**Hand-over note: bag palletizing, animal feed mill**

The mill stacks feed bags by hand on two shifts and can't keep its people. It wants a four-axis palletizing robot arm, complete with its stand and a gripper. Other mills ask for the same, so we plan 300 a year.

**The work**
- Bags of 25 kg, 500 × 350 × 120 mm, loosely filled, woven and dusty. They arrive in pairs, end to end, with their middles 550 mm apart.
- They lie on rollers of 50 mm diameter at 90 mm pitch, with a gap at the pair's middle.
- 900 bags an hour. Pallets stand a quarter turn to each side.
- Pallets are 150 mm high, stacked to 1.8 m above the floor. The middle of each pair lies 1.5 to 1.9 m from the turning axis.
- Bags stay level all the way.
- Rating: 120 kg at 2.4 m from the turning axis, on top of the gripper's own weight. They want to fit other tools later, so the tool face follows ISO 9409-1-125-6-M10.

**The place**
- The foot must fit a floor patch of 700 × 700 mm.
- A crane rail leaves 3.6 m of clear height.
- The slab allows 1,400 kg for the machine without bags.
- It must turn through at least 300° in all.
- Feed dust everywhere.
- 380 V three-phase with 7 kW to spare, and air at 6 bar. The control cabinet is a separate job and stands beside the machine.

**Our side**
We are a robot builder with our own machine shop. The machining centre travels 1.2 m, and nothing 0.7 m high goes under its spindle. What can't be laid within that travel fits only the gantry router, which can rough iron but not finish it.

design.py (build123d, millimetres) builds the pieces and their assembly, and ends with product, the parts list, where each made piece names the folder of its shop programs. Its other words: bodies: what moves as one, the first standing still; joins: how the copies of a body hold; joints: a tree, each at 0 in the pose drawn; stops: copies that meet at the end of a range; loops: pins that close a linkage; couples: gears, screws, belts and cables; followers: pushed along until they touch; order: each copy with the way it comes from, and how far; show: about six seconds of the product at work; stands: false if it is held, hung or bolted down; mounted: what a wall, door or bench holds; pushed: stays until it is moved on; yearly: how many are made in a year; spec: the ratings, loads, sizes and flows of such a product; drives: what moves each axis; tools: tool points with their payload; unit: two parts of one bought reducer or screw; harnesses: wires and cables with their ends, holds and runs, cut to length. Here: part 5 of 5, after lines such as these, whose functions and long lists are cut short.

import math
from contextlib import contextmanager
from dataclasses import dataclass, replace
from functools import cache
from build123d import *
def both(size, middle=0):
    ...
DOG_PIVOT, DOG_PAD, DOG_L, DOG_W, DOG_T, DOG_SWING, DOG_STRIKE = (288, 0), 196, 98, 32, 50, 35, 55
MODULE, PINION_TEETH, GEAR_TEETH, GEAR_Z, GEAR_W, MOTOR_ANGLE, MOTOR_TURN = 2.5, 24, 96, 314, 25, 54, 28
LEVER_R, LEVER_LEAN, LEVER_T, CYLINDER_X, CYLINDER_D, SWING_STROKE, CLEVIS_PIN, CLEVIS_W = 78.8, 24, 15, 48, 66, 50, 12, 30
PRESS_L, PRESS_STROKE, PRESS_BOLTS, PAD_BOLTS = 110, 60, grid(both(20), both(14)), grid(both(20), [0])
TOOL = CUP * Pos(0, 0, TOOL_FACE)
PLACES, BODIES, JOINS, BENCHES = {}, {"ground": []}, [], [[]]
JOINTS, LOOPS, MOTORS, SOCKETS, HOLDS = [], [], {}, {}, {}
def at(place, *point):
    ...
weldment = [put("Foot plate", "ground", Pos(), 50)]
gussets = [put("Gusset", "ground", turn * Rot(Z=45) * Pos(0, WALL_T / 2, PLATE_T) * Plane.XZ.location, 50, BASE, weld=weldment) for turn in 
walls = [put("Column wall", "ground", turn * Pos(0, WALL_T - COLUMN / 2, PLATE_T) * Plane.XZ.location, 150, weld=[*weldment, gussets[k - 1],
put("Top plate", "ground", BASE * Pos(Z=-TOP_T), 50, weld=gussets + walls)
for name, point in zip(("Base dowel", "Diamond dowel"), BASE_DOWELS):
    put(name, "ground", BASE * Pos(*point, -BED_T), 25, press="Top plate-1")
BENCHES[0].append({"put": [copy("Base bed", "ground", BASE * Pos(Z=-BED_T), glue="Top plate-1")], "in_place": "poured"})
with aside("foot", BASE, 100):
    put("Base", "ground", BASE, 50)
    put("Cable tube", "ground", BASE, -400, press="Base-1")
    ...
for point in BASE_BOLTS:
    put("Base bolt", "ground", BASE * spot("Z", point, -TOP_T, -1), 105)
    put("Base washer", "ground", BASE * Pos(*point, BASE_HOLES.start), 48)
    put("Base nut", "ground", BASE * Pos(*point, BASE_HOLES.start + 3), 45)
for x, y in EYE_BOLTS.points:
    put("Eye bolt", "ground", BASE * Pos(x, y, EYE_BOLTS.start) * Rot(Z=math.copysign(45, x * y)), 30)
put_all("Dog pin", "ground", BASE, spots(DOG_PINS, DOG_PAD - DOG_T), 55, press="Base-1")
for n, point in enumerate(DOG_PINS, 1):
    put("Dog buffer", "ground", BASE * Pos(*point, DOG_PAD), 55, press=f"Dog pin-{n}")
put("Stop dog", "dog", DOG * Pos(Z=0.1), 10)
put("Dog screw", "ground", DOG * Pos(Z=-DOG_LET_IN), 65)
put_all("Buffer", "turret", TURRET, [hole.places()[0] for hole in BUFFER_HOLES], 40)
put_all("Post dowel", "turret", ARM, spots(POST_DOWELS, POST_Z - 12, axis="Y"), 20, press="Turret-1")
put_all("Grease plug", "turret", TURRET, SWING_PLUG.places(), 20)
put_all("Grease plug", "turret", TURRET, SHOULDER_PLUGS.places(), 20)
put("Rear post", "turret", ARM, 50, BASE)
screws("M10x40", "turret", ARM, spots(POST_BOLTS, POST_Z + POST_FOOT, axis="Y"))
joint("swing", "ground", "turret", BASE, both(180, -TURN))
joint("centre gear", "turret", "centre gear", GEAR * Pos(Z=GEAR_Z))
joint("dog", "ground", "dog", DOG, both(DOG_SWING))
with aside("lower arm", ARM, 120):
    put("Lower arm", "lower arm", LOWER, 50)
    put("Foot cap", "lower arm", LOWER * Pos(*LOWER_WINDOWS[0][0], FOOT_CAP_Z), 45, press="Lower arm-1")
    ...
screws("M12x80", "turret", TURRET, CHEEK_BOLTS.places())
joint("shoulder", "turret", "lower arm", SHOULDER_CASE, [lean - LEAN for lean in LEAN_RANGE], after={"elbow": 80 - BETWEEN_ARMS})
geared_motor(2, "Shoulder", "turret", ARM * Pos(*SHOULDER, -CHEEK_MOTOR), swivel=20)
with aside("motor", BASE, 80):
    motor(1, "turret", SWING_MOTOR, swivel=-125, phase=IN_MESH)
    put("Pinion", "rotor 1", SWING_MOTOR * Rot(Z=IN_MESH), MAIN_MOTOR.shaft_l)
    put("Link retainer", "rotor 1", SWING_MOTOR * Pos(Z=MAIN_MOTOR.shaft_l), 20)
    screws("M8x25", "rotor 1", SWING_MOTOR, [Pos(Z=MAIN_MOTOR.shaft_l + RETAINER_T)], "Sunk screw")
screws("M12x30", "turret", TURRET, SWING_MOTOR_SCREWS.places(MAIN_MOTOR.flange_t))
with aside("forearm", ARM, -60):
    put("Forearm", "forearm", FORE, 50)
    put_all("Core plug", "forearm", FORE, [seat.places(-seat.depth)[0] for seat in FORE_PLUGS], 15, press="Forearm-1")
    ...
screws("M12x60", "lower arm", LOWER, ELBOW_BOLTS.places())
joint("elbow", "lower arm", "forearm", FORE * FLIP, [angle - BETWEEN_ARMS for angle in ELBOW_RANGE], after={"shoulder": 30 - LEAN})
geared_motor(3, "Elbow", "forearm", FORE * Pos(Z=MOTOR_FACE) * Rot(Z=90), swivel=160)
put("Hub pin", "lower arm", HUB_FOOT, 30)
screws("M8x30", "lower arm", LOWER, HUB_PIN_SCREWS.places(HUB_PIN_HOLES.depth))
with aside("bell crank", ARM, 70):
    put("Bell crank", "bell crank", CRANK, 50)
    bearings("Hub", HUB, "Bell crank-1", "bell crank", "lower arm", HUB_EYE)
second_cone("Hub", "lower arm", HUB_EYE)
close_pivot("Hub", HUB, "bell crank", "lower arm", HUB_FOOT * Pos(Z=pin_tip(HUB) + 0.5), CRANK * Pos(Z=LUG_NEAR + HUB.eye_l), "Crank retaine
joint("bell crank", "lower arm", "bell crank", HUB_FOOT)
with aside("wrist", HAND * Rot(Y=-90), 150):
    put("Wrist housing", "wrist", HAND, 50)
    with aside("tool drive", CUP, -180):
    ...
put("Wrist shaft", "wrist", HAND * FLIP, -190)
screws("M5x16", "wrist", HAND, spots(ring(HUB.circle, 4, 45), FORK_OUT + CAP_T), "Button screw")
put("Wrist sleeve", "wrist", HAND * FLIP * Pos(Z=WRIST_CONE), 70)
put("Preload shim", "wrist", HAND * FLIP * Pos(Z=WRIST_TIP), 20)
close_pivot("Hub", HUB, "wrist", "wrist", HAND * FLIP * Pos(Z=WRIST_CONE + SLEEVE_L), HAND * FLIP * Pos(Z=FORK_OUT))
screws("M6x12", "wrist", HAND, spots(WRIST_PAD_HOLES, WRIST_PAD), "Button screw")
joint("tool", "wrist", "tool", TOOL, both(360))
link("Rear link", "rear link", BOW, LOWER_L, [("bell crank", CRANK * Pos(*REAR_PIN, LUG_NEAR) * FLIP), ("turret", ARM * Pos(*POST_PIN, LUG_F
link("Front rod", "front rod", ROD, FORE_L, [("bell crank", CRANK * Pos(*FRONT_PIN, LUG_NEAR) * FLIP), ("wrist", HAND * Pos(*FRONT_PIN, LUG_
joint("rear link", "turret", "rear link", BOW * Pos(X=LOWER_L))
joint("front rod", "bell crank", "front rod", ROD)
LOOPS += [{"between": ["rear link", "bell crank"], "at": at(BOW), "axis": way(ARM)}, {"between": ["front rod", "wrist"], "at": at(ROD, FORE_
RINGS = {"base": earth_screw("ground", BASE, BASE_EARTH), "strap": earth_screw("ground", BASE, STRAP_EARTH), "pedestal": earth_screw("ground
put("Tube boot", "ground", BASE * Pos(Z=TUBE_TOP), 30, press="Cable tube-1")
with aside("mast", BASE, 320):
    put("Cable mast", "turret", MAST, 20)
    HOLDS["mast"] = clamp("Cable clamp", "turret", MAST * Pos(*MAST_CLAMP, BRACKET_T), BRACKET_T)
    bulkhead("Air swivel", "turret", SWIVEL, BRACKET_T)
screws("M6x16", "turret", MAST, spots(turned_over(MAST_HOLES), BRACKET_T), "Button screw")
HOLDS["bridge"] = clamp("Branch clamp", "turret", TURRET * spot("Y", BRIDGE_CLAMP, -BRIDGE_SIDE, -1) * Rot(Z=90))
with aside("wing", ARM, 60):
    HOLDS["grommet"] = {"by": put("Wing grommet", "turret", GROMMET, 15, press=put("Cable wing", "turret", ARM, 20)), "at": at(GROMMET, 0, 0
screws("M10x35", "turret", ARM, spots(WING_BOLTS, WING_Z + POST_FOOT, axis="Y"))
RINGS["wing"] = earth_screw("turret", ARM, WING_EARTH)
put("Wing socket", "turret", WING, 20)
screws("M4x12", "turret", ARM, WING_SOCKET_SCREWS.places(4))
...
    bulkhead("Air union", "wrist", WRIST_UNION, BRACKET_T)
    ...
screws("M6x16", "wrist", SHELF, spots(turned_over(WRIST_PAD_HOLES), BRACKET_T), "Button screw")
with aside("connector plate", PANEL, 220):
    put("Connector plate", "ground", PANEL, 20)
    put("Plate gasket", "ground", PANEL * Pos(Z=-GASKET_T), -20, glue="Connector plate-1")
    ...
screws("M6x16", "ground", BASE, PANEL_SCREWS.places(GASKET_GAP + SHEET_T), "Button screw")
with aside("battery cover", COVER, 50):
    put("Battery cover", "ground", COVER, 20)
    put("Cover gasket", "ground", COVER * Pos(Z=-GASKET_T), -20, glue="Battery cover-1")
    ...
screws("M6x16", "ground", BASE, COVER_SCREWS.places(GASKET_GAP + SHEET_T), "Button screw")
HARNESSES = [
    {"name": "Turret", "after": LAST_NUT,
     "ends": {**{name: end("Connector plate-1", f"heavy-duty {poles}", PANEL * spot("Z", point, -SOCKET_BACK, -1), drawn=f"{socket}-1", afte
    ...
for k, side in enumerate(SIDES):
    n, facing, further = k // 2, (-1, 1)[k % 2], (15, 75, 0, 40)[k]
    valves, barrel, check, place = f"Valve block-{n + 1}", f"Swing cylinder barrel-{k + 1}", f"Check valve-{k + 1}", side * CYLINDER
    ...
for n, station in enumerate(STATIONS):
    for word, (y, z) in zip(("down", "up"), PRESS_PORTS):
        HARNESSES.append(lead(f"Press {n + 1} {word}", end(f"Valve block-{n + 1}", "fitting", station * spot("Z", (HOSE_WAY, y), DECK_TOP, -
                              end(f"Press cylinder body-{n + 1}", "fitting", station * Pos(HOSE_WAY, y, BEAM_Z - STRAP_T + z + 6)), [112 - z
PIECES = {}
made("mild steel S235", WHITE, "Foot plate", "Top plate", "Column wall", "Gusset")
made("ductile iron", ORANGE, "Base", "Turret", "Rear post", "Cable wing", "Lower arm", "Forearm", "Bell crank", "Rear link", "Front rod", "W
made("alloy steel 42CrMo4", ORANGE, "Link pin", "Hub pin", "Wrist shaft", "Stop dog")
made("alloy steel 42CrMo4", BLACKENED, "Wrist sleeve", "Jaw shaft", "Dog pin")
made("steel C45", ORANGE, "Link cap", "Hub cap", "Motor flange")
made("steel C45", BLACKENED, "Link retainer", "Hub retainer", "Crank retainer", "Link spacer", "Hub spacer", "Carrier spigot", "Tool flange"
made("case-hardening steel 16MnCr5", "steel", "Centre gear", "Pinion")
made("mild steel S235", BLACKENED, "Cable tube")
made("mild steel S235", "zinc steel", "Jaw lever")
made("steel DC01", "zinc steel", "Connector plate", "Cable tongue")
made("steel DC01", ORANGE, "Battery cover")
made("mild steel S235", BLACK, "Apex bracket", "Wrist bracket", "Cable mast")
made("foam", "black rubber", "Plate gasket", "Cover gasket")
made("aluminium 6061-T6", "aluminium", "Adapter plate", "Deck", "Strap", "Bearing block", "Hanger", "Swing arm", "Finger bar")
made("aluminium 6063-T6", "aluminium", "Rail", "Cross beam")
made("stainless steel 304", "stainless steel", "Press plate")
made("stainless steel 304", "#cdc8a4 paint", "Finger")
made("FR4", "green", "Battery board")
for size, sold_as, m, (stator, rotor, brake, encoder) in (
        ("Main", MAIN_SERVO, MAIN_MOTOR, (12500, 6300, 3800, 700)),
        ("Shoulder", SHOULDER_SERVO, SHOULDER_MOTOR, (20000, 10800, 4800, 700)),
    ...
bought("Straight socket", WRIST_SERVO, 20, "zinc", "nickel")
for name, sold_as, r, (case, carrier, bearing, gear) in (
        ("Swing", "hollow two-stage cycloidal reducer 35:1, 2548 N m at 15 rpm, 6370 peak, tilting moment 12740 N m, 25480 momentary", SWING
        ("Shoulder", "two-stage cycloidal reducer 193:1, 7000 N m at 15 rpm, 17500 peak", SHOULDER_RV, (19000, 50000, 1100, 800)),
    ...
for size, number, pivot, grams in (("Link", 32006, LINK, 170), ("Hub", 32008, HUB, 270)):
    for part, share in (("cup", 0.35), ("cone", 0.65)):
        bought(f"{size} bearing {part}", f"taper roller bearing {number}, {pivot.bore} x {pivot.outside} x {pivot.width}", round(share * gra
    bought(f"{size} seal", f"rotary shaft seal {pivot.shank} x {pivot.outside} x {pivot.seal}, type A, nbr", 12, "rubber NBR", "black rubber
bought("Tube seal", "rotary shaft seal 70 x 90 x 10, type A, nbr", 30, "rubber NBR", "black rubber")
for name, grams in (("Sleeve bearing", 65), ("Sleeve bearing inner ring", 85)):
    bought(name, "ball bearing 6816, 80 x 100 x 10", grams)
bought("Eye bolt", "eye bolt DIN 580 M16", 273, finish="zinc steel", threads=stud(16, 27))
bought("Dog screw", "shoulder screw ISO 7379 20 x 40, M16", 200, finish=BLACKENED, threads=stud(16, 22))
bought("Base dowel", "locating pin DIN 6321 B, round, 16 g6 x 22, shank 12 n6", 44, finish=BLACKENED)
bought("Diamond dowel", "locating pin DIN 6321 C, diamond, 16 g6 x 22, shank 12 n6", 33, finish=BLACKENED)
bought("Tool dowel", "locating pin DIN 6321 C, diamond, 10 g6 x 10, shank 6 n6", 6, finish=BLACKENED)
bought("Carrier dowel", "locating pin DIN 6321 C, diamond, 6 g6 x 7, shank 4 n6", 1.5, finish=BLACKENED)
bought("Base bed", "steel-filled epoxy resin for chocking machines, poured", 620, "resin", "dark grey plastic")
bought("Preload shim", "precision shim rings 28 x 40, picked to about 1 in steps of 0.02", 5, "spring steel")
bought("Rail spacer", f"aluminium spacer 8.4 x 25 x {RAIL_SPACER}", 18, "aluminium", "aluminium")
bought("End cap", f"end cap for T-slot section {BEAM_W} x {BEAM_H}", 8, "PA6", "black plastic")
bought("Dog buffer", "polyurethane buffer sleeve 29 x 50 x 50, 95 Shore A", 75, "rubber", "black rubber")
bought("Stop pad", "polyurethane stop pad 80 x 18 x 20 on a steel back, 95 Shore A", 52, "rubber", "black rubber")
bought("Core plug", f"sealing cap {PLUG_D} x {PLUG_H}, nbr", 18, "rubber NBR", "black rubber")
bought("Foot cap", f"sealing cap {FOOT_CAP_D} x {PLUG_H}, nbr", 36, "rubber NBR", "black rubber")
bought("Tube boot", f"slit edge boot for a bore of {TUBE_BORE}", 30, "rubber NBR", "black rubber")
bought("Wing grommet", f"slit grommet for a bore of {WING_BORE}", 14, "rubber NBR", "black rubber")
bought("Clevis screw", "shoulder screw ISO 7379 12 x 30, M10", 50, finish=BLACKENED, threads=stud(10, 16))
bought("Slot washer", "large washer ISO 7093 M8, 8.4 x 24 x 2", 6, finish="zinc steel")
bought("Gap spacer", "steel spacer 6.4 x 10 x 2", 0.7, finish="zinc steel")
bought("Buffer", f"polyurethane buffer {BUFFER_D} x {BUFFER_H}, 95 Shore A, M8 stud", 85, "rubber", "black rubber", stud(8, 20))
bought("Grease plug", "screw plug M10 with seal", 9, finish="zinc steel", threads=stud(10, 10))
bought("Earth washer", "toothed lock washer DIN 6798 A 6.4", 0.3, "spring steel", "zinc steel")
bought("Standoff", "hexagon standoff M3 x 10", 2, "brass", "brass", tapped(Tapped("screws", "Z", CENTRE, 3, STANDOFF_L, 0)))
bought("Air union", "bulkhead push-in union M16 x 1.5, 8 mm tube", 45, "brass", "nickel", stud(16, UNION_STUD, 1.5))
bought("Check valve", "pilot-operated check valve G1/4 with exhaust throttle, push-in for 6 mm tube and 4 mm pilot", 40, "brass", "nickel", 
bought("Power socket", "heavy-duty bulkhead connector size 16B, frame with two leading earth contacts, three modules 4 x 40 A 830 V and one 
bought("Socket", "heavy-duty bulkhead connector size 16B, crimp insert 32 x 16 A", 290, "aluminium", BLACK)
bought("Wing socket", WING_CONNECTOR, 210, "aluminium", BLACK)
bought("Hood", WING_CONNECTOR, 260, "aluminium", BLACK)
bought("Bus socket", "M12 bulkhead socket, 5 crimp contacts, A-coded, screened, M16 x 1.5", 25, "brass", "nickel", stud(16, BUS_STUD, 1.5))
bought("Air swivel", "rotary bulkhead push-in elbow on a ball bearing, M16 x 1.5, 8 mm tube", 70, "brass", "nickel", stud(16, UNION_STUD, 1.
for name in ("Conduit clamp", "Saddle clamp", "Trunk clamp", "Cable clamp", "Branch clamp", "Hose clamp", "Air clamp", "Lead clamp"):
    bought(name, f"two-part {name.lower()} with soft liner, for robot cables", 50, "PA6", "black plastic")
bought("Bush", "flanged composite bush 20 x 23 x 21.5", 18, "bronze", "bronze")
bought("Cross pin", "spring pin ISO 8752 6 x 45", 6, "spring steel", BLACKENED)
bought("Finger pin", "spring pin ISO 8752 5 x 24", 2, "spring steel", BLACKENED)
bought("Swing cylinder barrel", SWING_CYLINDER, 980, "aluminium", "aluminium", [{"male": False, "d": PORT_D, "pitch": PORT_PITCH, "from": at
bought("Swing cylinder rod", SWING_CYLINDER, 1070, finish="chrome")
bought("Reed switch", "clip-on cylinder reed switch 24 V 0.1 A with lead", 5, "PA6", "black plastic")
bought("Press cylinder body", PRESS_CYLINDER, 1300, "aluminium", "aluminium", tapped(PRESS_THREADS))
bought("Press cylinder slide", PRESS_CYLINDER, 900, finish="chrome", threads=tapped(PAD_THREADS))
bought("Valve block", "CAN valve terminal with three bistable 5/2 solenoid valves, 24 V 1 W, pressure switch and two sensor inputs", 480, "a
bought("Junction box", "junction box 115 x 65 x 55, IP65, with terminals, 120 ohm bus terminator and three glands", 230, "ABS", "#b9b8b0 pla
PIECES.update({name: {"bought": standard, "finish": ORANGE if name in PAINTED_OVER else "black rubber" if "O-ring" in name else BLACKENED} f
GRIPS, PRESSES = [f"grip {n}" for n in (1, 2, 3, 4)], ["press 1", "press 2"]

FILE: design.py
product = {
    "name": "Four-axis bag palletizing robot",
    "yearly": 300,
    "pieces": PIECES,
    "bodies": BODIES,
    "joins": JOINS,
    "joints": JOINTS,
    "loops": LOOPS,
    "couples": [
        {"follows": "centre gear", "drive": "swing", "ratio": 35, "between": ["Swing input sleeve-1", "Swing reducer carrier-1"], "unit": True},
        {"follows": "rotor 1", "drive": "centre gear", "ratio": GEAR_TEETH / PINION_TEETH, "between": ["Pinion-1", "Centre gear-1"]},
        *[{"follows": f"rotor {axis}", "drive": name.lower(), "ratio": ratio, "between": [f"{name} input gear-1", f"{name} reducer carrier-1"], "unit": True}
          for axis, name, ratio in ((2, "Shoulder", 193), (3, "Elbow", 145), (4, "Tool", -59))]],
    "followers": [{"joint": "dog", "between": ["Stop dog-1", "Turret-1"], "pushed": True}],
    "stops": [{"joint": "dog", "at": angle, "between": ["Stop dog-1", f"Dog buffer-{n}"]} for n, angle in enumerate(both(DOG_SWING), 1)],
    # Each rating is the lesser of the reducer's at 15 rpm and of motor x ratio x 0.87; each speed is the greatest, not one that is kept up under the rated torque.
    # At full reach and full load, weight asks 6,960 N m of the shoulder and 2,450 of the elbow. It tilts axis 1 with 8,300 N m, and with 10,900 in a swing at full speed.
    "drives": [
        *[{"joint": name, "by": MOTORS[axis], "rated": rated, "peak": peak, "speed": speed, "brake": True}
          for axis, name, rated, peak, speed in ((1, "swing", 2548, 6370, 128), (2, "shoulder", 7000, 17500, 110), (3, "elbow", 2700, 6750, 120), (4, "tool", 240, 600, 300))],
        *[{"joint": name, "by": [f"Swing cylinder barrel-{n}", f"Swing cylinder rod-{n}"], "rated": 990, "peak": 1178, "speed": 200} for n, name in enumerate(GRIPS, 1)],
        *[{"joint": name, "by": [f"Press cylinder body-{n}", f"Press cylinder slide-{n}"], "rated": 360, "peak": 483, "speed": 300} for n, name in enumerate(PRESSES, 1)]],
    "tools": [{"on": "Tool flange-1", "at": at(TOOL), "payload_kg": 120}],
    "harnesses": HARNESSES,
    "order": BENCHES[0],
    "show": [
        {"move": dict.fromkeys(PRESSES, PRESS_STROKE), "seconds": 0.3},
        {"move": {"shoulder": 12, "elbow": 0}, "seconds": 0.7},
        {"move": dict.fromkeys(GRIPS, SWING_STROKE), "seconds": 0.4},
        {"move": dict.fromkeys(PRESSES, 40), "seconds": 0.2},
        {"move": {"shoulder": -5, "elbow": 22}, "seconds": 0.8},
        {"move": {"swing": -95, "shoulder": 25, "elbow": 45, "tool": 90}, "seconds": 1.2},
        {"move": {"shoulder": 58, "elbow": 48}, "seconds": 0.8},
        {"move": dict.fromkeys(GRIPS + PRESSES, 0), "seconds": 0.4},
        {"move": {"shoulder": 25, "elbow": 45}, "seconds": 0.7},
        {"move": {"swing": 0, "shoulder": 0, "elbow": 0, "tool": 0}, "seconds": 1.2}],
    "stands": False,
    "mounted": ["Foot plate-1"],
    "spec": {"grams": 1000 * (950 + 214 + 60), "volts": 380, "watts": 7000, "mates": [["Tool flange-1", "PCD 125"]]},
}
